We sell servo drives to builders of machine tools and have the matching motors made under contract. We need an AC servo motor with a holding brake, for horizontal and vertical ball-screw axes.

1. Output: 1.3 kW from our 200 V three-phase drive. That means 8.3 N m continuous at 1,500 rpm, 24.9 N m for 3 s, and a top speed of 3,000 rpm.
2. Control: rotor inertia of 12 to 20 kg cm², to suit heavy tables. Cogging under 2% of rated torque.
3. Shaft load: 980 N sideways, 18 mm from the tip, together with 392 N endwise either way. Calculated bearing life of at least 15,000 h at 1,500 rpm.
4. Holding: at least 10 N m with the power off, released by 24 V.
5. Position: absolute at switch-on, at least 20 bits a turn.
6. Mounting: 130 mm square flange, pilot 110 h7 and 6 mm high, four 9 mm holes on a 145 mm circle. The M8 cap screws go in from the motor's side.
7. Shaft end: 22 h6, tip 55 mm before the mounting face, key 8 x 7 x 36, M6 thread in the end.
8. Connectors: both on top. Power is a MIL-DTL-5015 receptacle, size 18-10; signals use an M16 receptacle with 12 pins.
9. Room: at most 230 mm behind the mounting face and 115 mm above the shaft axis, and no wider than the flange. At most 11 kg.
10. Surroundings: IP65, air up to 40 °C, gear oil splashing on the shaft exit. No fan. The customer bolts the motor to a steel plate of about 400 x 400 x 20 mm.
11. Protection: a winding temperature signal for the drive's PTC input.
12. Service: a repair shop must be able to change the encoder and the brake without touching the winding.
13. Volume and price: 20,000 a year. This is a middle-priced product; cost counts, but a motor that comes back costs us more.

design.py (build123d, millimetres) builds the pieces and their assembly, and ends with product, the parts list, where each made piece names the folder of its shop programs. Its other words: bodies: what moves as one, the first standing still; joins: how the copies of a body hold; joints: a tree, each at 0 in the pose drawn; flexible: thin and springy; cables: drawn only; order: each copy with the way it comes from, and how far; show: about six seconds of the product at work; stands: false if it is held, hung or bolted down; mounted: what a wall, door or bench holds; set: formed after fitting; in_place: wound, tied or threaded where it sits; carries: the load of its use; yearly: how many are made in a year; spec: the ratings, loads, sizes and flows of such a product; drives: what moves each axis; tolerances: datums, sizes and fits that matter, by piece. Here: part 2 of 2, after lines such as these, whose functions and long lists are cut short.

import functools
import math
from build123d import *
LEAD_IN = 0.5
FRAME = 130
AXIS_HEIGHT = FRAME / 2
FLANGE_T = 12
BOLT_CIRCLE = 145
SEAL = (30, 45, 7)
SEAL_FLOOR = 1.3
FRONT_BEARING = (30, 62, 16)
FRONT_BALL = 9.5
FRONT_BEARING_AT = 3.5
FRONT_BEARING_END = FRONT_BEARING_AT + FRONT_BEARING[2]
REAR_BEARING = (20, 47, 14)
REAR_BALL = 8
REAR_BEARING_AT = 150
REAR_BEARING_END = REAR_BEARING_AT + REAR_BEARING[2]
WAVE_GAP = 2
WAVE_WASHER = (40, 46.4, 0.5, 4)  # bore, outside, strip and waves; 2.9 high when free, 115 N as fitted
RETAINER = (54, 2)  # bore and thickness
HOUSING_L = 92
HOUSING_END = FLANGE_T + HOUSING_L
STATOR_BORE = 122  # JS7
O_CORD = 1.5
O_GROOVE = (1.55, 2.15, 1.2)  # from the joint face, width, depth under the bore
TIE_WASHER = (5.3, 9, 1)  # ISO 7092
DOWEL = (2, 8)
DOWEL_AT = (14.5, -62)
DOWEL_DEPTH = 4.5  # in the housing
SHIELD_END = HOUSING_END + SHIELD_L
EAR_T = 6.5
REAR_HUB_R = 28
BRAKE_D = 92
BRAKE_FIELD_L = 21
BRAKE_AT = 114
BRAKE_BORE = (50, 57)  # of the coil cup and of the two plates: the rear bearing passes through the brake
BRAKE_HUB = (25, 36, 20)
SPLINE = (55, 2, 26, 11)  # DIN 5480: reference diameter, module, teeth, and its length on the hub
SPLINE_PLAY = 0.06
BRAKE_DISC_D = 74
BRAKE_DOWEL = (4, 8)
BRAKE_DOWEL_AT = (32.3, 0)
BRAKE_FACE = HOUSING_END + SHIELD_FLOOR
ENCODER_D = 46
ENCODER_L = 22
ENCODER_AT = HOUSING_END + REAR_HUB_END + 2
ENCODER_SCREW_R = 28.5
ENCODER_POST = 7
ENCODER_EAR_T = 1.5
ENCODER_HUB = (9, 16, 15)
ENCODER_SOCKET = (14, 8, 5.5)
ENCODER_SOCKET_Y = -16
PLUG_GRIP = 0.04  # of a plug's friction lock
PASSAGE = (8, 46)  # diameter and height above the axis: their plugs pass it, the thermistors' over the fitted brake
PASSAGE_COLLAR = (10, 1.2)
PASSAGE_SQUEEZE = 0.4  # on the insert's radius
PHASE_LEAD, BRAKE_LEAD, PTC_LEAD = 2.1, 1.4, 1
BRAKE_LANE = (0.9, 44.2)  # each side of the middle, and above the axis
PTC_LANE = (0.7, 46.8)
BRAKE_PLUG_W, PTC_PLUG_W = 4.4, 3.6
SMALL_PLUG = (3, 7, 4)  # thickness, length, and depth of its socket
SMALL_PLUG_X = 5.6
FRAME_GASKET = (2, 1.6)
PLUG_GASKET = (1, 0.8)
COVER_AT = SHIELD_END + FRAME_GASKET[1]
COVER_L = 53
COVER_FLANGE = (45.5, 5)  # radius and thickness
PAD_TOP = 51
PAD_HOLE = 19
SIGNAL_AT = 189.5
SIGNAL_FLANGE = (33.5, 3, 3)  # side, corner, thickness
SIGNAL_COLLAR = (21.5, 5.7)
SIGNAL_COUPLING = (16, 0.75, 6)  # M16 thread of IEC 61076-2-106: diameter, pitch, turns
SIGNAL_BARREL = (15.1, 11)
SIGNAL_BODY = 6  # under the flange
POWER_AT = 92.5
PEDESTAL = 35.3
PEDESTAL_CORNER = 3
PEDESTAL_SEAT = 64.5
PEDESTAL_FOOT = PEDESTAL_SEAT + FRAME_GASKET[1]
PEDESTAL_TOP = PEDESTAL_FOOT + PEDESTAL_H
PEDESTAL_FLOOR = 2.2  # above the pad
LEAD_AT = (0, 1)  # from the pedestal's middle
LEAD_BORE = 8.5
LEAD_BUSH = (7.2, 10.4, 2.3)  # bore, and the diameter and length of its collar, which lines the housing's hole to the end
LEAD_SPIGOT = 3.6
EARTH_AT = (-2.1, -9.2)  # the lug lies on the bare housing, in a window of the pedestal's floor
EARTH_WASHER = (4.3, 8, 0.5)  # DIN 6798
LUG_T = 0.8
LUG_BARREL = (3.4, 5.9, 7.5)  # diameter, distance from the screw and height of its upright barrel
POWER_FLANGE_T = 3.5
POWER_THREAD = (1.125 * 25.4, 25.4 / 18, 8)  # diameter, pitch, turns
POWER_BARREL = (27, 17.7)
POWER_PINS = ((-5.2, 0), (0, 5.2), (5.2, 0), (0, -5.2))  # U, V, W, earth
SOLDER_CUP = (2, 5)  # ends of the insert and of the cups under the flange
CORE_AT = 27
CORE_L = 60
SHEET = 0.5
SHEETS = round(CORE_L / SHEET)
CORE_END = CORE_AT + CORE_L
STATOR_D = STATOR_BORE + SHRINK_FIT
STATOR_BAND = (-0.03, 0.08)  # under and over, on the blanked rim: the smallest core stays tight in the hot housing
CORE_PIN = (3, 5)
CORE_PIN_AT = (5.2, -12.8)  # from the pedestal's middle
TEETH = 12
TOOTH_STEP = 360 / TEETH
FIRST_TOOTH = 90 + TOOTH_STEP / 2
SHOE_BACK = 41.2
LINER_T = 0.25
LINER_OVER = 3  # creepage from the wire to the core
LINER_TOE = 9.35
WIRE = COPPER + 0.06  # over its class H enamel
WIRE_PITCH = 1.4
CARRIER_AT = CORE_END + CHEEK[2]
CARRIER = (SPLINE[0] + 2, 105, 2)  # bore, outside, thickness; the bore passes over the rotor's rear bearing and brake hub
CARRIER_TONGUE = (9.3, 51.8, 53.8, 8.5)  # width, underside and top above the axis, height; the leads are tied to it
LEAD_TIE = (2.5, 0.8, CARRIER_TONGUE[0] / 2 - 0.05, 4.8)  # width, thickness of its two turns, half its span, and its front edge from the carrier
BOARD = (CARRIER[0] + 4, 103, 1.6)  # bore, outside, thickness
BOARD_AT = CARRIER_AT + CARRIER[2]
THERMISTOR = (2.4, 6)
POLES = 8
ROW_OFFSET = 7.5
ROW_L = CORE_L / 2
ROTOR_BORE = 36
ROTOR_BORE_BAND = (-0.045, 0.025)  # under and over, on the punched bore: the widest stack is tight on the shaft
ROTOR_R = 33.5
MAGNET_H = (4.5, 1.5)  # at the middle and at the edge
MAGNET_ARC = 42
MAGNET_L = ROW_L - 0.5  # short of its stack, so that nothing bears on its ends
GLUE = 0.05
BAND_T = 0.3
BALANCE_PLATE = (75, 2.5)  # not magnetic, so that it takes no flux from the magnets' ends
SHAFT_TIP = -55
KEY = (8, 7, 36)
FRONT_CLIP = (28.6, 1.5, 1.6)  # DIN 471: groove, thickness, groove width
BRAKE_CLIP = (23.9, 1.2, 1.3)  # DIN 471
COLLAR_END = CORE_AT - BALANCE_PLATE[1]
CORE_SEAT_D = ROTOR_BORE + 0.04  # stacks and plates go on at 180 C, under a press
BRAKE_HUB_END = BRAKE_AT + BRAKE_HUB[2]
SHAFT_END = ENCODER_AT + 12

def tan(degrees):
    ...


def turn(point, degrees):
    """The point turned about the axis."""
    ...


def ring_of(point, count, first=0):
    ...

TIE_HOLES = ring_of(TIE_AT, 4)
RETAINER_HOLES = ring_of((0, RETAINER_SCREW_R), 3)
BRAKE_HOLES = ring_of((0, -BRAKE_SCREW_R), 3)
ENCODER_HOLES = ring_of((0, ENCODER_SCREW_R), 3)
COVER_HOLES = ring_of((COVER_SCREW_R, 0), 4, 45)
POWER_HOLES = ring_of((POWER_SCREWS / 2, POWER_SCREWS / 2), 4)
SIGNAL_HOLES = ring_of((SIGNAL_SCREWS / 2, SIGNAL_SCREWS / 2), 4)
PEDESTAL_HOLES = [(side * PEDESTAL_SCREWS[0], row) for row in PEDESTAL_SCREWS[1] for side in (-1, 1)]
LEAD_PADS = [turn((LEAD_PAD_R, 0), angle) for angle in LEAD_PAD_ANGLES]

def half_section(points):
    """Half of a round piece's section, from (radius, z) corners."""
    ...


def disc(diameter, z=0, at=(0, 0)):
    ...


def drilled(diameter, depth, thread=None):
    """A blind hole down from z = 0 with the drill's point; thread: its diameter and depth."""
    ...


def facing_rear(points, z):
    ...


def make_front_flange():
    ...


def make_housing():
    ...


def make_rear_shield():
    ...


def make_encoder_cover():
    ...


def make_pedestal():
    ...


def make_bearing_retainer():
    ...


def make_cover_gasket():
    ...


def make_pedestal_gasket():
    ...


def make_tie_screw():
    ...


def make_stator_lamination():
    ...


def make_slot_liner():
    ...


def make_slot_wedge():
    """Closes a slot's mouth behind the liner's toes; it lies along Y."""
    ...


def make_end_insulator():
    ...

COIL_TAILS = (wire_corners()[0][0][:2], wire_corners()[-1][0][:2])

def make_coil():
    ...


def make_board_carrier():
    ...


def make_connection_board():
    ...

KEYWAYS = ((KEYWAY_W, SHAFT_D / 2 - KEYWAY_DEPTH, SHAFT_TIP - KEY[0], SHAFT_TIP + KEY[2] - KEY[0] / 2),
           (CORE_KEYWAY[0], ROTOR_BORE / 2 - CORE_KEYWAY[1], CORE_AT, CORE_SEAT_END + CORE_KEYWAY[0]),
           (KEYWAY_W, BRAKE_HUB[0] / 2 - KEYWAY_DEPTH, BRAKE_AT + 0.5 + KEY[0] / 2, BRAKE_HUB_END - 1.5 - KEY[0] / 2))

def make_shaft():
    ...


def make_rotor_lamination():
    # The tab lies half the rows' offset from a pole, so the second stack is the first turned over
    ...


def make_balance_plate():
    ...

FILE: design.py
# Bought parts

def make_magnet():
    seat, half = ROTOR_R + GLUE, MAGNET_ARC / 2
    with BuildPart() as magnet:
        with BuildSketch():
            with BuildLine():
                inner = ThreePointArc(turn((seat, 0), -half), (seat, 0), turn((seat, 0), half))
                outer = ThreePointArc(turn((ROTOR_R + MAGNET_H[1], 0), -half), (ROTOR_R + MAGNET_H[0], 0), turn((ROTOR_R + MAGNET_H[1], 0), half))
                Line(inner @ 0, outer @ 0)
                Line(inner @ 1, outer @ 1)
            make_face()
        extrude(amount=MAGNET_L)
    return magnet.part


def make_ring(bore, outside, length, edge=0):
    with BuildPart() as ring:
        with BuildSketch():
            Circle(outside / 2)
            Circle(bore / 2, mode=Mode.SUBTRACT)
        extrude(amount=length)
        if edge:
            chamfer(ring.edges().filter_by(GeomType.CIRCLE), edge)
    return ring.part


def make_inner_ring(bearing, ball):
    bore, outside, width = bearing
    pitch = (bore + outside) / 4
    with BuildPart() as ring:
        add(make_ring(bore, 2 * pitch - 0.61 * ball, width))
        chamfer(ring.edges().filter_by(GeomType.CIRCLE).sort_by(SortBy.RADIUS)[:2], 0.8)
        with Locations((0, 0, width / 2)):
            Torus(pitch, ball / 2 + 0.02, mode=Mode.SUBTRACT)
    return ring.part


def make_outer_ring(bearing, ball):
    # Its two seals stand back from its faces; balls and cage are one ring
    bore, outside, width = bearing
    r, pitch = outside / 2, (bore + outside) / 4
    lip, rim = pitch - 0.3 * ball + 0.1, pitch + 0.3 * ball
    half = [(rim, 1.5), (lip, 1.5), (lip, 0.5), (rim + 1, 0.5), (rim + 1, 0), (r - 0.8, 0), (r, 0.8)]
    with BuildPart() as ring:
        revolve(half_section([*half, *[(radius, width - z) for radius, z in reversed(half)]]), Axis.Z)
        with Locations((0, 0, width / 2)):
            Torus(pitch, ball / 2)
    return ring.part


def make_oil_seal():
    """Its open side, with the garter spring and the sealing lip, looks toward the oil outside at z = 0; the dust lip is at the back."""
    shaft, r, width = SEAL[0] / 2, SEAL[1] / 2, SEAL[2]
    with BuildPart() as seal:
        revolve(half_section([(r - 0.3, 0), (r, 0.3), (r, width - 0.5), (r - 0.5, width), (15.8, width), (shaft - 0.1, width - 0.4), (15.9, 5), (15.9, 3.8), (shaft - 0.25, 1.9),
                              (15.6, 0.6), (16.8, 0.6), (17.2, 1), (17.2, 5), (19.2, 5), (19.2, 0)]), Axis.Z)
        with Locations((0, 0, 2.4)):
            Torus(17.8, 0.9)
    return seal.part


def make_o_ring(bore):
    with BuildPart() as ring:
        Torus((bore + O_CORD) / 2, O_CORD / 2)
    return ring.part


def make_wave_washer():
    """Drawn 0.1 into each of the faces that it presses."""
    inner, outer, strip, waves = WAVE_WASHER[0] / 2, WAVE_WASHER[1] / 2, *WAVE_WASHER[2:]
    steps = 12 * waves
    height = lambda k: (WAVE_GAP + 0.2 - strip) * (1 - math.cos(waves * 2 * math.pi * k / steps)) / 2
    with BuildPart() as washer:
        for half in (0, steps // 2):
            loft([Rot(0, 0, 360 * k / steps) * half_section([(inner, height(k)), (outer, height(k)), (outer, height(k) + strip), (inner, height(k) + strip)])
                  for k in range(half, half + steps // 2 + 1)], ruled=True)
    return washer.part


def make_circlip(clip, back):
    """DIN 471; back: its width opposite the gap."""
    r = clip[0] / 2
    with BuildPart() as circlip:
        with BuildSketch():
            with Locations((0, back / 4)):
                Circle(r + 0.75 * back)
            with Locations((0, -r - 1.5)):
                RectangleRounded(11, 6, 2)
            Circle(r, mode=Mode.SUBTRACT)
            with Locations((0, -r - 2)):
                Rectangle(2, 8, mode=Mode.SUBTRACT)
                with GridLocations(6, 0, 2, 1):
                    Circle(1, mode=Mode.SUBTRACT)
        extrude(amount=clip[1])
    return circlip.part


def make_key(length, round_ends):
    """DIN 6885, lying along Z from 0 with its underside at y = 0."""
    with BuildPart() as key:
        with BuildSketch(Plane.XZ):
            with Locations((0, length / 2)):
                SlotOverall(length, KEY[0], rotation=90)
            if round_ends == 1:
                Rectangle(KEY[0], length / 2, align=(Align.CENTER, Align.MIN))
        extrude(amount=-KEY[1])
    return key.part


def make_dowel(diameter, length):
    with BuildPart() as dowel:
        extrude(disc(diameter), length)
        chamfer(dowel.edges().filter_by(GeomType.CIRCLE), diameter / 10)
    return dowel.part


def shank(size, length):
    tip = 0.12 * size
    return [(0, -length), (size / 2 - tip, -length), (size / 2, tip - length), (size / 2, 0)]


def make_socket_screw(size, length):
    """ISO 4762."""
    head, key = {2.5: (4.5, 2), 3: (5.5, 2.5), 4: (7, 3)}[size]
    with BuildPart() as screw:
        revolve(half_section([*shank(size, length), (head / 2, 0), (head / 2, 0.9 * size), (head / 2 - 0.1 * size, size), (0, size)]), Axis.Z)
        with BuildSketch(Plane.XY.offset(size)):
            RegularPolygon(key / 2, 6, major_radius=False)
        extrude(amount=-0.55 * size, mode=Mode.SUBTRACT)
    return screw.part


def make_button_screw(length):
    """ISO 7380, M4."""
    with BuildPart() as screw:
        revolve(half_section([*shank(4, length), (3.8, 0), (3.8, 0.35), (3.1, 1.3), (1.6, 2.2), (0, 2.2)]), Axis.Z)
        with BuildSketch(Plane.XY.offset(2.2)):
            RegularPolygon(2.5 / 2, 6, major_radius=False)
        extrude(amount=-1.4, mode=Mode.SUBTRACT)
    return screw.part


def make_pan_screw(size, length):
    """ISO 7045."""
    head, high = {3: (5.6, 2.4), 4: (8, 3.1)}[size]
    with BuildPart() as screw:
        revolve(half_section([*shank(size, length), (head / 2, 0), (head / 2, 0.6 * high), (0.3 * head, 0.9 * high), (0, high)]), Axis.Z)
        with BuildSketch(Plane.XY.offset(high)):
            Rectangle(size, 0.22 * size)
            Rectangle(0.22 * size, size)
        extrude(amount=-0.6 * high, mode=Mode.SUBTRACT)
    return screw.part


BRAKE_L = BRAKE_FACE - BRAKE_AT
BRAKE_DISC = (4.6, 4.6)  # its front face from the hub's, and its thickness


def make_brake_field():
    """Coil cup, armature, spacers, end plate and the band that keeps the lining's dust in; z = 0 is the hub's front face."""
    cup, r, bore, plate = BRAKE_L - BRAKE_FIELD_L, BRAKE_D / 2, BRAKE_BORE[0] / 2, BRAKE_DISC[0] - 3.1
    with BuildPart() as field:
        revolve(half_section([(bore + 1, cup), (r, cup), (r, BRAKE_L - LEAD_IN), (r - LEAD_IN, BRAKE_L), (bore, BRAKE_L), (bore, cup + 1)]), Axis.Z)
        with Locations((0, 0, sum(BRAKE_DISC) + 0.1)):
            add(make_ring(BRAKE_BORE[1], BRAKE_D - 3, 4))
        with Locations((0, 0, plate)):
            add(make_ring(BRAKE_BORE[1], BRAKE_D - 1, 3))
            add(make_ring(BRAKE_D - 2, BRAKE_D - 0.4, cup - plate))
        for post in ring_of((0, -41), 3):
            extrude(disc(6.5, 0, post), cup)
        with Locations(*facing_rear(BRAKE_HOLES, BRAKE_L)):
            add(drilled(4, 10), mode=Mode.SUBTRACT)
        with Locations((*BRAKE_DOWEL_AT, BRAKE_L)):
            add(drilled(BRAKE_DOWEL[0] + 0.1, 5), mode=Mode.SUBTRACT)
    return field.part


def spline(root, tip, play=0):
    """The outline of the brake's spline between two diameters; its involute flanks are drawn straight"""
    reference, module, teeth, _ = SPLINE
    half = lambda diameter: math.pi * module / 4 + play / 2 + (reference - 1.1 * module - diameter) / 2 * tan(30)
    tooth = [(root / 2, -half(root)), (tip / 2, -half(tip)), (tip / 2, half(tip)), (root / 2, half(root))]
    with BuildSketch() as outline:
        Polygon(*[turn(corner, k * 360 / teeth) for k in range(teeth) for corner in tooth], align=None)
    return outline.sketch


def make_brake_disc():
    """Friction disc, which slides on the hub's spline."""
    with BuildPart() as lining:
        with BuildSketch(Plane.XY.offset(BRAKE_DISC[0])):
            Circle(BRAKE_DISC_D / 2)
            add(spline(SPLINE[0] - 2 * SPLINE[1], SPLINE[0], SPLINE_PLAY), mode=Mode.SUBTRACT)
        extrude(amount=BRAKE_DISC[1])
    return lining.part


def make_brake_hub():
    """Keyed to the shaft; the rear ends of its teeth are chamfered to find the disc."""
    root, tip, length = SPLINE[0] - 2.3 * SPLINE[1], SPLINE[0] - 0.2 * SPLINE[1], SPLINE[3]
    with BuildPart() as hub:
        extrude(spline(root, tip), length)
        revolve(half_section([(0, 0), (SPLINE[0] / 2, 0), (SPLINE[0] / 2, length - 1.6), (root / 2 - 1, length), (0, length)]), Axis.Z, mode=Mode.INTERSECT)
        extrude(disc(BRAKE_HUB[1]), BRAKE_HUB[2])
        bore = BRAKE_HUB[0] / 2
        revolve(half_section([(0, 0), (bore + LEAD_IN, 0), (bore, LEAD_IN), (bore, BRAKE_HUB[2]), (0, BRAKE_HUB[2])]), Axis.Z, mode=Mode.SUBTRACT)
        Box(KEY[0] + 0.02, bore + 3.3, BRAKE_HUB[2], align=(Align.CENTER, Align.MIN, Align.MIN), mode=Mode.SUBTRACT)
    return hub.part


def make_sealing_insert():
    """Its collar lies behind z = 0; the slits through which the leads are laid in are shut"""
    r, collar = PASSAGE[0] / 2 + PASSAGE_SQUEEZE, PASSAGE_COLLAR
    with BuildPart() as insert:
        revolve(half_section([(0, -4), (r - 0.8, -4), (r, 0.8 - 4), (r, 0), (collar[0] / 2, 0), (collar[0] / 2, collar[1]), (0, collar[1])]), Axis.Z)
        for (x, y), diameter in ((BRAKE_LANE, BRAKE_LEAD), (PTC_LANE, PTC_LEAD)):
            with Locations((-x, y - PASSAGE[1]), (x, y - PASSAGE[1])):
                Hole(diameter / 2 + 0.05)
    return insert.part


def make_encoder_body():
    with BuildPart() as body:
        add(make_ring(ENCODER_HUB[1] + 0.2, ENCODER_D, ENCODER_L, 0.6))
        with BuildSketch():
            with PolarLocations(ENCODER_SCREW_R - 4, 3, 90):
                SlotCenterToCenter(8, ENCODER_POST + 1)
            with Locations(*ENCODER_HOLES):
                Circle(3.4 / 2, mode=Mode.SUBTRACT)
        extrude(amount=ENCODER_EAR_T)
        # Keyed socket, open to the side
        wide, deep, high = ENCODER_SOCKET
        with Locations((0, ENCODER_SOCKET_Y, ENCODER_L + high / 2)):
            Box(wide, deep, high)
            with Locations((0, -1, 0)):
                Box(wide - 2, deep - 2, high - 2, mode=Mode.SUBTRACT)
            with Locations((0, -1, high / 2 - 0.5)):
                Box(2, deep - 2, 1, mode=Mode.SUBTRACT)
    return body.part


def make_encoder_hub():
    bore, outside, length = ENCODER_HUB
    floor = SHAFT_END - ENCODER_AT
    with BuildPart() as hub:
        revolve(half_section([(bore / 2 + LEAD_IN, 0), (outside / 2, 0), (outside / 2, ENCODER_L - 1), (4.5, ENCODER_L - 1), (4.5, length), (2.25, length), (2.25, floor), (bore / 2, floor), (bore / 2, LEAD_IN)]), Axis.Z)
    return hub.part


def make_encoder_plug():
    """Its nose at y = 0, the wires leaving toward -y."""
    wide, deep, high = ENCODER_SOCKET
    with BuildPart() as plug:
        Box(wide - 2 + PLUG_GRIP, deep + 1, high - 2, align=(Align.CENTER, Align.MAX, Align.CENTER))
        with Locations((0, 0, high / 2 - 0.6)):
            Box(1.9, deep - 2, 0.8, align=(Align.CENTER, Align.MAX, Align.CENTER))
    return plug.part


def make_small_plug(wide, grip=PLUG_GRIP):
    """Two ways, with a key rib; its nose at z = 0, the wires leaving downward."""
    thick, length, _ = SMALL_PLUG
    with BuildPart() as plug:
        with BuildSketch():
            Rectangle(wide + grip, thick)
            with Locations((0, thick / 2)):
                Rectangle(1, 1.2)
        extrude(amount=-length)
    return plug.part


def plug_flange(side, corner, holes, hole, bore=0):
    with BuildSketch() as flange:
        RectangleRounded(side, side, corner)
        with Locations(*holes):
            Circle(hole / 2, mode=Mode.SUBTRACT)
        if bore:
            Circle(bore / 2, mode=Mode.SUBTRACT)
    return flange.sketch


def make_plug_gasket(side, corner, holes, hole, bore):
    with BuildPart() as gasket:
        extrude(plug_flange(side, corner, holes, hole, bore), PLUG_GASKET[0])
    return gasket.part


def coupling_thread(thread, root, start):
    """Corners of a receptacle's thread, from start up."""
    major, pitch, turns = thread
    return [*[(radius, start + (k + part) * pitch) for k in range(turns) for radius, part in ((root, 0.1), (major / 2, 0.5), (major / 2, 0.65))], (root, start + (turns + 0.1) * pitch)]


def make_power_receptacle():
    major, pitch, turns = POWER_THREAD
    r, root, top = major / 2, POWER_BARREL[0] / 2, POWER_FLANGE_T + POWER_BARREL[1]
    start = top - 1.6 - turns * pitch
    with BuildPart() as receptacle:
        extrude(plug_flange(PEDESTAL, PEDESTAL_CORNER, POWER_HOLES, 3.05), POWER_FLANGE_T)
        revolve(half_section([(0, -SOLDER_CUP[0]), (12, -SOLDER_CUP[0]), (12, 0), (r, 0), (r, start - 0.4), *coupling_thread(POWER_THREAD, root, start), (root, top),
                              (12, top), (12, 7), (0, 7)]), Axis.Z)
        with Locations((0, -11.6, 7)):
            Box(2, 2, top - 8, align=(Align.CENTER, Align.CENTER, Align.MIN))
        for pin in POWER_PINS:
            extrude(disc(2.4, -SOLDER_CUP[1], pin), top - 3 + SOLDER_CUP[1])
    return receptacle.part


SMALL_SOCKET_Z = SMALL_PLUG[2] - SIGNAL_BODY


def make_encoder_receptacle():
    side, corner, thick = SIGNAL_FLANGE
    collar, root, top = thick + SIGNAL_COLLAR[1], SIGNAL_BARREL[0] / 2, thick + SIGNAL_BARREL[1]
    with BuildPart() as receptacle:
        extrude(plug_flange(side, corner, SIGNAL_HOLES, 3.3), thick)
        revolve(half_section([(0, -SIGNAL_BODY), (PAD_HOLE / 2 - 0.3, -SIGNAL_BODY), (PAD_HOLE / 2 - 0.3, thick), (SIGNAL_COLLAR[0] / 2, thick), (SIGNAL_COLLAR[0] / 2, collar), (root, collar),
                              *coupling_thread(SIGNAL_COUPLING, root, collar + 0.3), (root, top), (6.6, top), (6.6, thick + 1), (0, thick + 1)]), Axis.Z)
        with Locations((0, -6.4, thick + 1)):
            Box(1.4, 1.4, SIGNAL_BARREL[1] - 2, align=(Align.CENTER, Align.CENTER, Align.MIN))
        for pin in (*ring_of((0, 4.3), 9), *ring_of((0, 1.6), 3)):
            extrude(disc(1, thick + 1, pin), 7)
        # Keyed sockets underneath, of two widths, for the brake's and the thermistors' plugs
        for wide, x in ((BRAKE_PLUG_W, -SMALL_PLUG_X), (PTC_PLUG_W, SMALL_PLUG_X)):
            with Locations((x, 0, SMALL_SOCKET_Z)):
                add(make_small_plug(wide, 0), mode=Mode.SUBTRACT)
    return receptacle.part


def make_lead_bush():
    """Its collar lies under z = 0; four barbed fingers catch on the pedestal's floor."""
    bore, collar, thick = LEAD_BUSH[0] / 2, LEAD_BUSH[1] / 2, LEAD_BUSH[2]
    r, catch = LEAD_BORE / 2 - 0.05, LEAD_SPIGOT + PEDESTAL_FLOOR + 0.2
    with BuildPart() as bush:
        revolve(half_section([(bore + 0.4, -thick), (collar, -thick), (collar, 0), (r, 0), (r, catch), (r + 0.45, catch), (r - 0.1, catch + 1.2), (bore + 0.2, catch + 1.2),
                              (bore, catch), (bore, 0.4 - thick)]), Axis.Z)
        with Locations((0, 0, 1)), PolarLocations(0, 2, 45, 180):
            Box(2 * collar, 0.9, 2 * catch, align=(Align.CENTER, Align.CENTER, Align.MIN), mode=Mode.SUBTRACT)
    return bush.part


def make_earth_lug():
    """Its tongue is bent up, so the barrel stands upright."""
    diameter, reach, high = LUG_BARREL
    knee = reach - diameter / 2
    with BuildPart() as lug:
        with BuildSketch():
            Circle(4)
            Rectangle(knee + LUG_T, 3, align=(Align.MIN, Align.CENTER))
            Circle(4.3 / 2, mode=Mode.SUBTRACT)
        extrude(amount=LUG_T)
        with Locations((knee, 0)):
            Box(LUG_T, 3, high - 4, align=(Align.MIN, Align.CENTER, Align.MIN))
        extrude(disc(diameter, high, (reach + 0.1, 0)), -4.5)
    return lug.part


def make_lead_tie():
    """Lacing tape, drawn tight round the carrier's tongue and the leads on it; its two turns are one band, without the knot"""
    wide, thick, half, _ = LEAD_TIE
    under, top = CARRIER_TONGUE[1] + 0.1, CARRIER_TONGUE[2] + PHASE_LEAD + 0.1
    with BuildPart() as tie:
        with BuildSketch():
            with Locations((0, (under + top) / 2)):
                RectangleRounded(2 * (half + thick), top - under + 2 * thick, 0.5 + thick)
                RectangleRounded(2 * half, top - under, 0.5, mode=Mode.SUBTRACT)
        extrude(amount=wide)
    return tie.part


def make_thermistor():
    with BuildPart() as bead:
        extrude(disc(THERMISTOR[0]), THERMISTOR[1])
        fillet(bead.edges().filter_by(GeomType.CIRCLE), 0.8)
    return bead.part


MOTOR = Location(Plane(origin=(0, 0, AXIS_HEIGHT), x_dir=(-1, 0, 0), z_dir=(0, 1, 0)))
OVER = Rot(0, 180, 0)


def at(station, angle=0, point=(0, 0)):
    """A place on the motor's axis, or beside it."""
    return MOTOR * Pos(*point, station) * Rot(0, 0, angle)


def on_top(station, height, point=(0, 0), angle=0):
    """An upright place above the axis."""
    return Pos(point[0], station + point[1], AXIS_HEIGHT + height) * Rot(0, 0, angle)


TOOTH_ANGLES = [FIRST_TOOTH + k * TOOTH_STEP for k in range(TEETH)]
MAGNET_ANGLES = [[(0.5 - row) * ROW_OFFSET + k * 360 / POLES for k in range(POLES)] for row in (0, 1)]
POWER_FACE = PEDESTAL_TOP + PLUG_GASKET[1]
SIGNAL_FACE = PAD_TOP + PLUG_GASKET[1]
FRAME_SQUEEZE, PLUG_SQUEEZE = [(free - fitted) / 2 for free, fitted in (FRAME_GASKET, PLUG_GASKET)]
O_RING_AT = O_GROOVE[0] + O_GROOVE[1] / 2
BRAKE_KEY_L = KEYWAYS[2][3] - KEYWAYS[2][2] + KEY[0]
PLUG_AT = ENCODER_AT + ENCODER_L + ENCODER_SOCKET[2] / 2
# One bead on a coil of each phase
THERMISTORS_AT = [turn((COIL_TAILS[1][0] + 3 * WIRE_PITCH, COIL_TAILS[1][1] + (WIRE + THERMISTOR[0]) / 2), angle) for angle in TOOTH_ANGLES[:3]]
WEDGE_R = turn((SHOE_BACK + LINER_T, LINER_TOE), -TOOTH_STEP / 2)[0]

if __name__ == "__main__":
    stator_lamination, rotor_lamination = make_stator_lamination(), make_rotor_lamination()
    slot_liner, slot_wedge, end_insulator = make_slot_liner(), make_slot_wedge(), make_end_insulator()
    coil, thermistor = make_coil(), make_thermistor()
    magnet, balance_plate, dowel = make_magnet(), make_balance_plate(), make_dowel(*DOWEL)
    tie_screw, tie_washer = make_tie_screw(), make_ring(*TIE_WASHER)
    retainer_screw, brake_screw, cover_screw = make_button_screw(10), make_socket_screw(4, 12), make_socket_screw(4, 14)
    encoder_screw, pedestal_screw = make_socket_screw(3, 8), make_socket_screw(3, 8)
    power_screw, signal_screw = make_socket_screw(2.5, 10), make_pan_screw(3, 10)
    assembly = Compound(children=[
        at(0) * make_front_flange(),  # Front flange-1
        at(FLANGE_T) * make_housing(),  # Housing-1

        at(HOUSING_END) * make_rear_shield(),  # Rear shield-1
        at(COVER_AT) * make_encoder_cover(),  # Encoder cover-1
        at(SHIELD_END - FRAME_SQUEEZE) * make_cover_gasket(),  # Cover gasket-1
        *[at(COVER_AT + COVER_FLANGE[1], 0, hole) * cover_screw for hole in COVER_HOLES],  # Cover screw
        *[at(HOUSING_END + EAR_T, 0, hole) * tie_washer for hole in TIE_HOLES],  # Tie washer
        *[at(HOUSING_END + EAR_T + TIE_WASHER[2], 0, hole) * tie_screw for hole in TIE_HOLES],  # Tie screw
        *[at(face - DOWEL_DEPTH, 0, DOWEL_AT) * dowel for face in (FLANGE_T, HOUSING_END)],  # Dowel
        at(FLANGE_T + O_RING_AT) * make_o_ring(118),  # Front O-ring-1
        at(HOUSING_END - O_RING_AT) * make_o_ring(119),  # Rear O-ring-1
        at(SEAL_FLOOR - SEAL[2]) * make_oil_seal(),  # Oil seal-1
        at(FRONT_BEARING_AT) * make_outer_ring(FRONT_BEARING, FRONT_BALL),  # Front bearing outer-1
        at(FRONT_BEARING_AT) * make_inner_ring(FRONT_BEARING, FRONT_BALL),  # Front bearing inner-1
        at(FRONT_BEARING_END) * make_bearing_retainer(),  # Bearing retainer-1
        *[at(FRONT_BEARING_END + RETAINER[1], 0, hole) * retainer_screw for hole in RETAINER_HOLES],  # Retainer screw
        at(REAR_BEARING_AT) * make_outer_ring(REAR_BEARING, REAR_BALL),  # Rear bearing outer-1
        at(REAR_BEARING_AT) * make_inner_ring(REAR_BEARING, REAR_BALL),  # Rear bearing inner-1
        at(REAR_BEARING_END - 0.1) * make_wave_washer(),  # Wave washer-1
        *[at(CORE_AT + k * SHEET, FIRST_TOOTH) * stator_lamination for k in range(SHEETS)],  # Stator lamination
        *[at(CORE_AT - LINER_OVER, angle) * slot_liner for angle in TOOTH_ANGLES],  # Slot liner
        *[at(CORE_AT + CORE_L / 2, angle + TOOTH_STEP / 2 - 90) * Pos(0, WEDGE_R) * Rot(-90, 0, 0) * slot_wedge for angle in TOOTH_ANGLES],  # Slot wedge
        at(CORE_AT, FIRST_TOOTH + 180) * OVER * end_insulator,  # End insulator-1
        at(CORE_END, FIRST_TOOTH) * end_insulator,  # End insulator-2
        *[at(CORE_AT, angle) * coil for angle in TOOTH_ANGLES],  # Coil
        *[at(CORE_END - THERMISTOR[1] / 2, 0, place) * thermistor for place in THERMISTORS_AT],  # Thermistor
        at(CARRIER_AT) * make_board_carrier(),  # Board carrier-1
        at(CARRIER_AT + LEAD_TIE[3]) * make_lead_tie(),  # Lead tie-1
        at(BOARD_AT) * make_connection_board(),  # Connection board-1
        at(0) * make_shaft(),  # Shaft-1
        at(SHAFT_TIP, 0, (0, KEYWAYS[0][1])) * make_key(KEY[2], 1),  # Output key-1
        at(FRONT_BEARING_AT - FRONT_CLIP[1]) * make_circlip(FRONT_CLIP, 3.5),  # Front circlip-1
        *[at(station) * balance_plate for station in (COLLAR_END, CORE_END)],  # Balance plate
        *[at(CORE_AT + k * SHEET) * rotor_lamination for k in range(SHEETS // 2)],  # Rotor lamination
        *[at(CORE_AT + ROW_L + (k + 1) * SHEET) * OVER * rotor_lamination for k in range(SHEETS // 2)],  # Rotor lamination
        *[at(CORE_AT + (row + 0.5) * ROW_L - MAGNET_L / 2, MAGNET_ANGLES[row][k]) * magnet for row in (0, 1) for k in range(POLES)],  # Magnet
        at(CORE_AT) * make_ring(2 * (ROTOR_R + MAGNET_H[0]), 2 * (ROTOR_R + MAGNET_H[0] + BAND_T), CORE_L),  # Rotor band-1
        at(KEYWAYS[2][2] - KEY[0] / 2, 0, (0, KEYWAYS[2][1])) * make_key(BRAKE_KEY_L, 2),  # Brake key-1
        at(BRAKE_AT) * make_brake_field(),  # Brake field-1
        at(BRAKE_AT) * make_brake_disc(),  # Brake disc-1
        at(BRAKE_AT) * make_brake_hub(),  # Brake hub-1
        at(SHIELD_END - BRAKE_DOWEL[1], 0, BRAKE_DOWEL_AT) * make_dowel(*BRAKE_DOWEL),  # Brake dowel-1
        at(SHIELD_END, 0, (0, PASSAGE[1])) * make_sealing_insert(),  # Sealing insert-1
        at(BRAKE_HUB_END) * make_circlip(BRAKE_CLIP, 3),  # Brake circlip-1
        *[at(SHIELD_END, 0, hole) * brake_screw for hole in BRAKE_HOLES],  # Brake screw
        at(ENCODER_AT) * make_encoder_body(),  # Encoder body-1
        at(ENCODER_AT) * make_encoder_hub(),  # Encoder hub-1
        at(ENCODER_AT + ENCODER_HUB[2]) * make_socket_screw(4, 12),  # Encoder hub screw-1
        *[at(ENCODER_AT + ENCODER_EAR_T, 0, hole) * encoder_screw for hole in ENCODER_HOLES],  # Encoder screw
        at(PLUG_AT, 0, (0, ENCODER_SOCKET_Y + ENCODER_SOCKET[1] / 2 - 2)) * make_encoder_plug(),  # Encoder plug-1
        on_top(SIGNAL_AT, PAD_TOP - PLUG_SQUEEZE) * make_plug_gasket(SIGNAL_FLANGE[0], SIGNAL_FLANGE[1], SIGNAL_HOLES, 3.3, PAD_HOLE),  # Encoder receptacle gasket-1
        on_top(SIGNAL_AT, SIGNAL_FACE) * make_encoder_receptacle(),  # Encoder receptacle-1
        *[on_top(SIGNAL_AT, SIGNAL_FACE + SIGNAL_FLANGE[2], hole) * signal_screw for hole in SIGNAL_HOLES],  # Encoder receptacle screw
        on_top(SIGNAL_AT, SIGNAL_FACE + SMALL_SOCKET_Z, (-SMALL_PLUG_X, 0)) * make_small_plug(BRAKE_PLUG_W),  # Brake plug-1
        on_top(SIGNAL_AT, SIGNAL_FACE + SMALL_SOCKET_Z, (SMALL_PLUG_X, 0)) * make_small_plug(PTC_PLUG_W),  # Thermistor plug-1
        on_top(POWER_AT, PEDESTAL_SEAT - 0.1 - CORE_PIN[1], CORE_PIN_AT) * make_dowel(*CORE_PIN),  # Core pin-1
        on_top(POWER_AT, PEDESTAL_SEAT - FRAME_SQUEEZE) * make_pedestal_gasket(),  # Pedestal gasket-1
        on_top(POWER_AT, PEDESTAL_FOOT) * make_pedestal(),  # Pedestal-1
        on_top(POWER_AT, PEDESTAL_FOOT - LEAD_SPIGOT, LEAD_AT) * make_lead_bush(),  # Lead bush-1
        *[on_top(POWER_AT, PEDESTAL_FOOT + PEDESTAL_FLOOR, hole) * pedestal_screw for hole in PEDESTAL_HOLES],  # Pedestal screw
        on_top(POWER_AT, PEDESTAL_SEAT, EARTH_AT) * make_earth_lug(),  # Earth lug-1
        on_top(POWER_AT, PEDESTAL_SEAT + LUG_T, EARTH_AT) * make_ring(*EARTH_WASHER),  # Earth washer-1
        on_top(POWER_AT, PEDESTAL_SEAT + LUG_T + EARTH_WASHER[2], EARTH_AT) * make_pan_screw(4, 5),  # Earth screw-1
        on_top(POWER_AT, PEDESTAL_TOP - PLUG_SQUEEZE) * make_plug_gasket(PEDESTAL, PEDESTAL_CORNER, POWER_HOLES, 3.05, 25),  # Power receptacle gasket-1
        on_top(POWER_AT, POWER_FACE) * make_power_receptacle(),  # Power receptacle-1
        *[on_top(POWER_AT, POWER_FACE + POWER_FLANGE_T, hole) * power_screw for hole in POWER_HOLES],  # Power receptacle screw
    ])


def copies(piece, count, first=1):
    return [f"{piece}-{k}" for k in range(first, first + count)]


def spot(x, y, station):
    """A point of the motor's own frame in the product's."""
    return [-x, station, AXIS_HEIGHT + y]


def made(folder, material, finish):
    return {"folder": folder, "material": material, "finish": finish}


def put(names, way, travel):
    return {"put": [names] if isinstance(names, str) else names, "from": way, "travel": travel}


def outward(angle):
    """A radial way of the motor's own frame in the product's."""
    x, y = turn((1, 0), angle)
    return [-x, 0, y]


def female(size, pitch, start, end):
    return {"male": False, "d": size, "pitch": pitch, "from": list(start), "to": list(end)}


def lead(diameter, finish, *corners):
    """A lead through corners (x, y, station) of the motor's own frame, each rounded with 3.1 diameters."""
    corners, radius = [Vector(spot(*corner)) for corner in corners], 3.1 * diameter
    ways = [(end - start).normalized() for start, end in zip(corners, corners[1:])]
    points = [(corners[0], ways[0])]
    for corner, coming, going in zip(corners[1:], ways, ways[1:]):
        angle, inward = coming.get_angle(going), (going - coming * going.dot(coming)).normalized()
        centre, steps = corner - coming * radius * tan(angle / 2) + inward * radius, math.ceil(angle / 31)
        for k in range(steps + 1):
            c, s = turn((1, 0), angle * k / steps)
            points.append((centre + (coming * s - inward * c) * radius, coming * c + inward * s))
    return {"d": diameter, "finish": finish, "through": [["frame", list(point), list(way)] for point, way in (*points, (corners[-1], ways[-1]))]}


# The leads' ways; no lead has slack in the rotor's room
CUP_HEIGHT = POWER_FACE - SOLDER_CUP[1]
TIE_END = CARRIER_AT + LEAD_TIE[3] + LEAD_TIE[0]
BEAD_END = CORE_END + THERMISTOR[1] / 2
BEAD_R = math.hypot(*THERMISTORS_AT[0])
BEAD_ANGLES = [math.degrees(math.atan2(y, x)) % 360 for x, y in THERMISTORS_AT]
BEAD_RUN = CARRIER_AT + CARRIER[2] / 2  # the station at which the beads' leads follow the carrier's rim


def cup(pin, rise=0):
    return (-pin[0], CUP_HEIGHT + rise, POWER_AT + pin[1])


def phase_lead(k, finish):
    """From its cup down the bush, over the carrier's tongue under the tie, and straight to its pad."""
    lane, high, rear, down = 2.2 * (1 - k), CARRIER_TONGUE[2] + PHASE_LEAD / 2 + 0.05, TIE_END + 6.6, POWER_AT + LEAD_AT[1]
    x, _, station = cup(POWER_PINS[k])
    return lead(PHASE_LEAD, finish, (x, CUP_HEIGHT, station), (x, CUP_HEIGHT - 2.2, station), (lane, PEDESTAL_FOOT + 2.4, down), (lane, high, down), (lane, high, rear),
                (*LEAD_PADS[k], rear), (*LEAD_PADS[k], BOARD_AT + BOARD[2]))


def earth_lead(pin):
    """From the lug once round the terminal room, so that the receptacle lifts off while the lug is screwed down."""
    barrel, high = (EARTH_AT[0] + LUG_BARREL[1], EARTH_AT[1]), 1.3
    return lead(PHASE_LEAD, "#7fa82a plastic", (-barrel[0], PEDESTAL_SEAT + LUG_BARREL[2], POWER_AT + barrel[1]),
                *[cup(corner, high) for corner in (barrel, (11.5, -2.5), (10, 10), (-10, 10), (-11, -7.5), pin)])


def plug_loop(x):
    """From the sealing insert, round a service loop beside and over the encoder, and up into a plug; the cover comes right off with the plug in."""
    low, turn_at, tail = ENCODER_D / 2 + 3, SIGNAL_AT + 12, SIGNAL_FACE + SMALL_SOCKET_Z - SMALL_PLUG[1]
    bight = [turn((0, REAR_HUB_R + abs(x)), -math.copysign(angle, x)) for angle in (30, 60, 90)]
    return [*[(*point, ENCODER_AT - 5) for point in bight], *[(*point, ENCODER_AT + 3 + abs(x)) for point in reversed(bight)],
            (x, low, ENCODER_AT + 15), (x, low, turn_at), (x, tail - 5, turn_at), (x, tail - 5, SIGNAL_AT), (x, tail, SIGNAL_AT)]


def brake_lead(side):
    """From the back of the coil cup."""
    lane = (side * BRAKE_LANE[0], BRAKE_LANE[1])
    return lead(BRAKE_LEAD, "yellow plastic", (*lane, BRAKE_FACE), (*lane, SHIELD_END + 5), *plug_loop(SMALL_PLUG_X + side * BRAKE_LANE[0]))


def bead_end(k, side, station=BEAD_END):
    return (*turn(THERMISTORS_AT[k], 0.6 * side), station)


def bead_link(k):
    """From one bead to the next."""
    return lead(PTC_LEAD, "blue plastic", bead_end(k, 1), bead_end(k, 1, BEAD_RUN), (*turn((BEAD_R + 0.5, 0), BEAD_ANGLES[k] + TOOTH_STEP / 2), BEAD_RUN),
                bead_end(k + 1, -1, BEAD_RUN), bead_end(k + 1, -1))


def thermistor_lead(k, side):
    """From the first or the last bead round the carrier's rim, under the tie, and taut along the brake to the sealing insert."""
    tied = (0.6 - LEAD_TIE[2], CARRIER_TONGUE[2] + PTC_LEAD * (1.1 + side * 0.55))
    lane, run = (side * PTC_LANE[0], PTC_LANE[1]), BEAD_RUN + 0.55 * k
    rim = [(*turn((BEAD_R + 0.5 + k, 0), angle), run) for angle in range(round(BEAD_ANGLES[k]) - 10, 100, -12)]
    return lead(PTC_LEAD, "blue plastic", bead_end(k, side), bead_end(k, side, run), *rim, (*tied, run), (*tied, TIE_END + 6), (*lane, BRAKE_FACE - 5), (*lane, SHIELD_END + 5),
                *plug_loop(-SMALL_PLUG_X + lane[0]))


def encoder_harness():
    """From the receptacle round the encoder to the plug underneath."""
    tail = ENCODER_SOCKET_Y - ENCODER_SOCKET[1] / 2 - 3
    return lead(3, "dark grey plastic", (0, SIGNAL_FACE - SIGNAL_BODY, SIGNAL_AT), (0, 34, SIGNAL_AT), (32, 14, SIGNAL_AT + 2), (32, -14, PLUG_AT), (15, tail - 10.3, PLUG_AT),
                (0, tail - 10.3, PLUG_AT), (0, tail, PLUG_AT))


FRONT, REAR, UP, DOWN = [0, -1, 0], [0, 1, 0], [0, 0, 1], [0, 0, -1]
BLACK = "#17181a paint"
RATED_TORQUE, PEAK_TORQUE = 8.3, 24.9  # N m
VOLTS, PEAK_CURRENT = 200, 37
RADIAL_LOAD, AXIAL_LOAD = 980, 392  # N, on the shaft end
STATOR_SHEETS, ROTOR_SHEETS = copies("Stator lamination", SHEETS), copies("Rotor lamination", SHEETS)
ROWS = (ROTOR_SHEETS[:SHEETS // 2], ROTOR_SHEETS[SHEETS // 2:])
COILS, LINERS, WEDGES = copies("Coil", TEETH), copies("Slot liner", TEETH), copies("Slot wedge", TEETH)
MAGNETS, BEADS = copies("Magnet", 2 * POLES), copies("Thermistor", 3)
BEARING_6206 = "deep-groove ball bearing 6206-2RS, 30 x 62 x 16"
BRAKE = "spring-applied holding brake 24 V 16 W 12 N m, with dust band and splined disc"
ENCODER = "absolute encoder 23 bit, serial, 5 V 0.15 A"

product = {
    "name": "AC servo motor, 130 frame, 1.3 kW, with brake",
    "yearly": 20000,
    "pieces": {
        "Front flange": made("front_flange", "aluminium A380", "aluminium"),
        "Housing": made("housing", "aluminium 6063-T6", BLACK),
        "Rear shield": made("rear_shield", "aluminium A380", BLACK),
        "Encoder cover": made("encoder_cover", "aluminium A380", BLACK),
        "Pedestal": made("pedestal", "aluminium A380", BLACK),
        "Shaft": made("shaft", "steel C45", "steel"),
        # Both laminations come from one strip to EN 10106, with its insulating phosphate coat
        "Stator lamination": made("stator_lamination", "electrical steel M400-50A", "steel"),
        "Rotor lamination": made("rotor_lamination", "electrical steel M400-50A", "steel"),
        "Balance plate": made("balance_plate", "stainless steel 304", "stainless steel"),
        "Bearing retainer": made("bearing_retainer", "steel DC01", "zinc steel"),
        "Tie screw": made("tie_screw", "bolt steel 23MnB4", "blackened steel"),
        "End insulator": made("end_insulator", "PPS-GF40", "#c9b48a plastic"),
        "Board carrier": {**made("board_carrier", "PPS-GF40", "#c9b48a plastic"), "set": True},
        "Slot liner": made("slot_liner", "aramid paper", "white plastic"),
        "Slot wedge": made("slot_wedge", "aramid pressboard", "white plastic"),
        "Coil": {**made("coil", "copper", "copper"), "flexible": True},
        "Connection board": made("connection_board", "copper-clad polyimide-glass", "green plastic"),
        "Cover gasket": made("cover_gasket", "rubber NBR", "black rubber"),
        "Pedestal gasket": made("pedestal_gasket", "rubber NBR", "black rubber"),
        "Magnet": {"bought": "NdFeB arc magnet N38UH, 25 x 4.5 x 29.5", "finish": "nickel", "grams": 20},  # eight with north outward and eight with south, as one piece
        "Rotor band": {"bought": "resin-glass banding tape 0.3", "finish": "#d9cf9f plastic", "material": "glass-fibre tape", "grams": 8},  # it lies taut from crown to crown, and is drawn round
        "Front bearing outer": {"bought": BEARING_6206, "finish": "steel", "grams": 135},
        "Front bearing inner": {"bought": BEARING_6206, "finish": "steel", "grams": 65},
        "Rear bearing outer": {"bought": "BEARING 6204"},
        "Rear bearing inner": {"bought": "BEARING 6204"},
        "Wave washer": {"bought": "wave spring washer for a 47 bearing, 40 x 46.4 x 0.5, free height 2.9", "finish": "blackened steel", "material": "spring steel", "grams": 1.5, "flexible": True},
        "Oil seal": {"bought": "radial shaft seal DIN 3760 AS 30 x 45 x 7 FKM", "finish": "#4a2823 rubber", "material": "rubber FKM", "grams": 10},
        "Front O-ring": {"bought": "ORING 118x1.5", "material": "rubber NBR"},
        "Rear O-ring": {"bought": "ORING 119x1.5", "material": "rubber NBR"},
        "Front circlip": {"bought": "circlip DIN 471 30 x 1.5", "finish": "blackened steel", "material": "spring steel", "grams": 3.3, "flexible": True},
        "Brake circlip": {"bought": "circlip DIN 471 25 x 1.2", "finish": "blackened steel", "material": "spring steel", "grams": 1.9, "flexible": True},
        "Output key": {"bought": "parallel key DIN 6885 AB 8 x 7 x 36", "finish": "steel", "material": "steel C45", "grams": 15},
        "Brake key": {"bought": "parallel key DIN 6885 A 8 x 7 x 18", "finish": "steel", "material": "steel C45", "grams": 7},
        "Dowel": {"bought": "ISO2338 2x8"},
        "Brake dowel": {"bought": "ISO2338 4x8"},
        "Core pin": {"bought": "slotted spring pin ISO 8752 3 x 5", "finish": "blackened steel", "material": "spring steel", "grams": 0.2},  # drawn solid
        "Brake hub": {"bought": "brake hub, spline DIN 5480 55 x 2 x 26, bore 25 with keyway", "finish": "blackened steel", "material": "steel C45", "grams": 175},
        "Brake field": {"bought": BRAKE, "finish": "zinc steel", "material": "steel", "grams": 1000,
                        "threads": [female(4, 0.7, (*hole, BRAKE_L), (*hole, BRAKE_L - 10)) for hole in BRAKE_HOLES]},
        "Brake disc": {"bought": BRAKE, "finish": "dark grey plastic", "material": "steel", "grams": 45},
        "Encoder body": {"bought": ENCODER, "finish": "black plastic", "grams": 55},  # its ears are a leaf-spring tether, drawn solid
        "Encoder hub": {"bought": ENCODER, "finish": "steel", "material": "stainless steel 303", "grams": 22},
        "Encoder plug": {"bought": "keyed wire-to-board plug, 7 ways, pitch 1.5", "finish": "white plastic", "material": "PA6", "grams": 1},
        "Brake plug": {"bought": "keyed plug, 2 ways, pitch 1.8, 3 A", "finish": "white plastic", "material": "PA6", "grams": 0.1},
        "Thermistor plug": {"bought": "keyed plug, 2 ways, pitch 1.4, 1 A", "finish": "white plastic", "material": "PA6", "grams": 0.1},
        "Thermistor": {"bought": "PTC thermistor, one bead of a triplet DIN 44082, 170 C", "finish": "blue plastic", "grams": 0.08},
        "Power receptacle": {"bought": "circular flange receptacle MS3102 18-10P, 1 1/8-18 UNEF, 4 pins size 12, 23 A continuous, 500 V, IP67, with a short back, 5 behind its flange", "finish": "#6b645c paint", "grams": 45},  # its thread is drawn as rings
        "Encoder receptacle": {"bought": "circular flange receptacle M16 x 0.75 IEC 61076-2-106, 12 pins 3 A, IP67, with harness and two sockets", "finish": "#34322f paint", "grams": 20},  # its thread is drawn as rings
        "Sealing insert": {"bought": "slit sealing insert for four leads, for an 8 hole", "finish": "black rubber", "material": "silicone", "grams": 0.3},
        "Lead tie": {"bought": "braided polyester lacing tape 2.5 x 0.4, class F", "finish": "white plastic", "material": "twine", "grams": 0.1, "flexible": True},
        "Power receptacle gasket": {"bought": "receptacle flange gasket 35.3 x 1", "finish": "black rubber", "material": "rubber NBR", "grams": 1},
        "Encoder receptacle gasket": {"bought": "receptacle flange gasket 33.5 x 1", "finish": "black rubber", "material": "rubber NBR", "grams": 1},
        "Lead bush": {"bought": "snap-in cable bush for an 8.5 hole, bore 7.2, grip 6", "finish": "black plastic", "material": "PA6", "grams": 0.2},
        "Earth lug": {"bought": "right-angle crimp ring lug M4, 1.5 mm2", "finish": "tin", "material": "copper", "grams": 0.6},
        "Earth washer": {"bought": "serrated lock washer DIN 6798 A 4.3", "finish": "zinc steel", "material": "spring steel", "grams": 0.15},  # drawn flat
        "Earth screw": {"bought": "ISO7045 M4x5"},
        "Tie washer": {"bought": "washer ISO 7092 M5, 5.3 x 9 x 1", "finish": "blackened steel", "material": "steel", "grams": 0.3},
        "Retainer screw": {"bought": "ISO7380 M4x10"},
        "Brake screw": {"bought": "ISO4762 M4x12"},
        "Cover screw": {"bought": "ISO4762 M4x14", "finish": "blackened steel"},
        "Encoder screw": {"bought": "ISO4762 M3x8"},
        "Encoder hub screw": {"bought": "ISO4762 M4x12"},
        "Pedestal screw": {"bought": "ISO4762 M3x8"},
        "Power receptacle screw": {"bought": "ISO4762 M2.5x10", "finish": "blackened steel"},
        "Encoder receptacle screw": {"bought": "ISO7045 M3x10", "finish": "blackened steel"},
    },
    "bodies": {
        "frame": ["Front flange-1", "Housing-1"],
        "rotor": ["Shaft-1", "Output key-1", "Front bearing inner-1", "Rear bearing inner-1", "Front circlip-1", *copies("Balance plate", 2), *ROTOR_SHEETS, *MAGNETS,
                  "Rotor band-1", "Brake key-1", "Brake hub-1", "Brake disc-1", "Brake circlip-1", "Encoder hub-1", "Encoder hub screw-1"],
    },
    "joins": [
        # Every screw but the earth screw goes in with medium thread-locking compound, which the list leaves out
        # The sheets are bonded into stacks by dots of adhesive, laid on the strip in the die
        *[[a, b, "glue"] for stack in (STATOR_SHEETS, *ROWS) for a, b in zip(stack, stack[1:])],
        # The housing is shrunk on the stator, and the rotor's stacks and plates on the shaft
        *[[sheet, "Housing-1", "press"] for sheet in STATOR_SHEETS],
        *[[sheet, "Shaft-1", "press"] for sheet in ROTOR_SHEETS],
        *[[plate, "Shaft-1", "press"] for plate in copies("Balance plate", 2)],
        # What is bonded along a whole stack is named with its middle sheet
        *[[magnet, ROWS[k // POLES][SHEETS // 4], "glue"] for k, magnet in enumerate(MAGNETS)],
        *[["Rotor band-1", magnet, "glue"] for magnet in MAGNETS],
        # Class H impregnating varnish bonds liners, wedges, insulators, coils and thermistors
        *[[liner, STATOR_SHEETS[SHEETS // 2], "glue"] for liner in LINERS],
        ["End insulator-1", STATOR_SHEETS[0], "glue"], ["End insulator-2", STATOR_SHEETS[-1], "glue"],
        *[[coil, "End insulator-2", "glue"] for coil in COILS],
        *[[coil, "Connection board-1", "solder"] for coil in COILS],
        *[[wedge, liner, "glue"] for wedge, liner in zip(WEDGES, LINERS)],
        *[[bead, coil, "glue"] for bead, coil in zip(BEADS, COILS)],
        # The board is staked on its carrier, and the carrier is bonded to the twelve cheeks with epoxy, so the solder carries only current
        ["Board carrier-1", "Connection board-1", "stake"], ["Board carrier-1", "End insulator-2", "glue"],
        ["Lead tie-1", "Board carrier-1", "tie"],
        ["Front bearing inner-1", "Shaft-1", "press"], ["Rear bearing inner-1", "Shaft-1", "press"],
        ["Output key-1", "Shaft-1", "press"], ["Brake key-1", "Shaft-1", "press"],  # tight on their flanks only, in P9 keyways
        ["Front circlip-1", "Shaft-1", "snap"], ["Brake circlip-1", "Shaft-1", "snap"],
        ["Oil seal-1", "Front flange-1", "press"],
        *[[dowel, "Housing-1", "press"] for dowel in copies("Dowel", 2)],
        ["Core pin-1", "Housing-1", "press"],
        ["Brake dowel-1", "Rear shield-1", "press"], ["Sealing insert-1", "Rear shield-1", "press"],
        ["Lead bush-1", "Pedestal-1", "snap"],
        # The plugs are held by their friction locks, and pulled out by hand
        ["Encoder plug-1", "Encoder body-1", "press"], ["Brake plug-1", "Encoder receptacle-1", "press"], ["Thermistor plug-1", "Encoder receptacle-1", "press"],
    ],
    "joints": [{"name": "shaft", "type": "hinge", "on": "frame", "moves": "rotor", "at": spot(0, 0, FRONT_BEARING_AT + FRONT_BEARING[2] / 2), "axis": FRONT}],
    "drives": [{"joint": "shaft", "by": [STATOR_SHEETS[SHEETS // 4], "Magnet-1"], "rated": RATED_TORQUE, "peak": PEAK_TORQUE, "speed": 18000, "brake": True}],
    # Supply: every rail comes from the servo drive in its cabinet, and ends at one of the two receptacles.
    #   Motor: three phases, 200 V, 11.5 A rated and 37 A peak for 3 s, from the drive's inverter; pins U, V, W of the power receptacle, three leads of 1.5 mm2 to the connection board.
    #     The pins carry 23 A for good, and the peak warms them by under 10 K; the board's pours and pads are sized for the peak, and lose about 1.3 W in all at the rated current.
    #   Earth: the fourth pin, a lead of 1.5 mm2 to the lug under its own screw in the housing.
    #   Brake: 24 V 0.67 A from the drive's brake output; two pins of the encoder receptacle, a keyed plug, two leads of 0.34 mm2 to the brake's coil.
    #   Thermistors: the drive's PTC input, 2.5 V 1 mA; two more pins of the encoder receptacle, a keyed plug, two leads of 0.14 mm2 to the three beads in series, one in each phase.
    #   Encoder: 5 V 0.15 A, data pair, 3.6 V battery pair and shield, from the drive's feedback port; the encoder receptacle, a harness of seven wires to the keyed plug.
    #   The fuses and the overcurrent trip are the drive's, which also trips on the thermistors.
    #   The motor has no fan and no stop button: the drive's stop input cuts the phases and the brake's 24 V, and the springs close the brake.
    "cables": [
        phase_lead(0, "red plastic"), phase_lead(1, "white plastic"), phase_lead(2, "black plastic"), earth_lead(POWER_PINS[3]),
        brake_lead(-1), brake_lead(1),
        thermistor_lead(0, -1), bead_link(0), bead_link(1), thermistor_lead(2, 1),
        encoder_harness(),
    ],
    "carries": [{"on": ["Shaft-1"], "newtons": RADIAL_LOAD}],
    "spec": {
        "grams": 9700,
        "size": [FRAME, round(COVER_AT + COVER_L - SHAFT_TIP), round(AXIS_HEIGHT + POWER_FACE + POWER_FLANGE_T + POWER_BARREL[1])],
        "mates": [["Front flange-1", f"PCD {BOLT_CIRCLE}"], ["Shaft-1", "M6"]],
        "volts": VOLTS, "watts": 1300, "ip": 65,
        "loads": [{"on": "Shaft-1", "newtons": RADIAL_LOAD, "way": DOWN, "at": spot(0, 0, SHAFT_TIP + KEY[2] / 2)},
                  {"on": "Shaft-1", "newtons": AXIAL_LOAD, "way": REAR, "at": spot(0, 0, SHAFT_TIP)},
                  {"joint": "shaft", "newton_metres": PEAK_TORQUE}],
    },
    # The shrink fits carry the torque by their grip, so both sides of each are gauged
    "tolerances": {
        "Stator lamination": {"features": [{"at": [-STATOR_D / 2, 0, SHEET / 2], "size": list(STATOR_BAND)}]},
        "Housing": {"features": [{"at": [0, -STATOR_BORE / 2, HOUSING_L / 2], "size": "JS7"}]},
        "Rotor lamination": {"features": [{"at": [0, -ROTOR_BORE / 2, SHEET / 2], "size": list(ROTOR_BORE_BAND)}]},
        "Balance plate": {"features": [{"at": [0, -ROTOR_BORE / 2, BALANCE_PLATE[1] / 2], "size": "JS6"}]},
        "Shaft": {"features": [{"at": [0, -CORE_SEAT_D / 2, CORE_AT + ROW_L], "size": "js6"}]},
    },
    "order": [
        {"group": "board", "steps": [{"put": ["Board carrier-1"]}, put("Connection board-1", REAR, 15)]},
        {"group": "stator", "steps": [
            {"put": STATOR_SHEETS[:1]},
            *[put(sheet, REAR, 5) for sheet in STATOR_SHEETS[1:]],
            put(LINERS, REAR, 70),
            put("End insulator-1", FRONT, 10), put("End insulator-2", REAR, 10),
            # The coils' ends are held on the winding fixture's pins, then cut, stripped and set upright
            {"put": COILS, "in_place": "wound"},
            put(WEDGES, REAR, 85), put(BEADS, REAR, 20),
            put("@board", REAR, 15)]},
        # The stator is dipped in varnish and baked before it goes in; the order has no step for this
        {"group": "pedestal", "steps": [{"put": ["Pedestal-1"]}, put("Lead bush-1", DOWN, 10)]},
        # The receptacle comes with its leads; they are fed down the bush, drawn taut from the open rear, soldered to the board and tied, all in sight
        {"group": "wound housing", "steps": [
            {"put": ["Housing-1"]},
            put("Dowel-1", FRONT, 10), put("Dowel-2", REAR, 10),
            put("@stator", REAR, 100),
            put("Core pin-1", UP, 10),
            put("Pedestal gasket-1", UP, 10), put("@pedestal", UP, 15), put(copies("Pedestal screw", 4), UP, 25),
            put("Earth lug-1", UP, 20), put("Earth washer-1", UP, 20), put("Earth screw-1", UP, 25),
            put("Power receptacle gasket-1", UP, 10), put("Power receptacle-1", UP, 15), put(copies("Power receptacle screw", 4), UP, 30),
            {"put": ["Lead tie-1"], "in_place": "tied"}]},
        {"group": "front stack", "steps": [{"put": ROWS[0][:1]}, *[put(sheet, REAR, 5) for sheet in ROWS[0][1:]]]},
        {"group": "rear stack", "steps": [{"put": ROWS[1][:1]}, *[put(sheet, REAR, 5) for sheet in ROWS[1][1:]]]},
        # The magnets are laid on from the side once all is shrunk on and cold; the banded rotor is balanced to G2.5 with putty in the plates' holes, which is not drawn
        {"group": "magnet rotor", "steps": [
            {"put": ["Shaft-1"]},
            put("Balance plate-1", REAR, 165), put("@front stack", REAR, 160), put("@rear stack", REAR, 130), put("Balance plate-2", REAR, 100),
            *[put(magnet, outward(angle), 10) for magnet, angle in zip(MAGNETS, MAGNET_ANGLES[0] + MAGNET_ANGLES[1])],
            {"put": ["Rotor band-1"], "in_place": "wound"},
            # The brake key and the rear bearing are pressed while the shaft itself lies on the anvil; the bearing is pushed by its inner ring
            put("Brake key-1", UP, 60), put("Brake hub-1", REAR, 80), put("Brake circlip-1", REAR, 65),
            put(["Rear bearing outer-1", "Rear bearing inner-1"], REAR, 40)]},
        {"put": ["Front flange-1"]},
        put(["Front bearing outer-1", "Front bearing inner-1"], REAR, 20),
        put("Bearing retainer-1", REAR, 10), put(copies("Retainer screw", 3), REAR, 15),
        # A sleeve through the seal's seat backs the front bearing's inner ring, and the ram bears on the shaft's shoulder behind the rear bearing
        put("@magnet rotor", REAR, 85),
        put("Front circlip-1", FRONT, 65),
        put("Front O-ring-1", REAR, 175),
        put("@wound housing", REAR, 180),
        # The brake is dowelled and screwed into the open shield on the bench; it then passes over the bearing, and the shaft is turned until the spline finds the disc
        {"group": "shield", "steps": [
            {"put": ["Rear shield-1"]},
            put("Brake dowel-1", REAR, 30), put("Wave washer-1", FRONT, 70),
            put(["Brake field-1", "Brake disc-1"], FRONT, 55), put(copies("Brake screw", 3), REAR, 45),
            put("Rear O-ring-1", FRONT, 10)]},
        put("@shield", REAR, 90),
        put(copies("Tie washer", 4), REAR, 75), put(copies("Tie screw", 4), REAR, 180),
        put("Sealing insert-1", REAR, 35),
        put(["Encoder body-1", "Encoder hub-1"], REAR, 20), put("Encoder hub screw-1", REAR, 30), put(copies("Encoder screw", 3), REAR, 35),
        put("Encoder plug-1", DOWN, 60),
        {"group": "cover", "steps": [
            {"put": ["Encoder cover-1"]},
            put("Encoder receptacle gasket-1", UP, 10), put("Encoder receptacle-1", UP, 15), put(copies("Encoder receptacle screw", 4), UP, 25),
            {"put": ["Brake plug-1", "Thermistor plug-1"], "path": [[0, 0, -15], [0, -45, 0]]}]},
        put("Cover gasket-1", REAR, 50), put("@cover", REAR, 50), put(copies("Cover screw", 4), REAR, 70),
        put("Oil seal-1", FRONT, 60),
        put("Output key-1", UP, 60),
    ],
    "show": [{"move": {"shaft": 90}, "seconds": 0.8}, {"move": {"shaft": -90}, "seconds": 1}, {"move": {"shaft": 1080}, "seconds": 2.6, "steady": True},
             {"move": {"shaft": 720}, "seconds": 1.6}],
    "stands": False,
    "mounted": ["Front flange-1"],
}
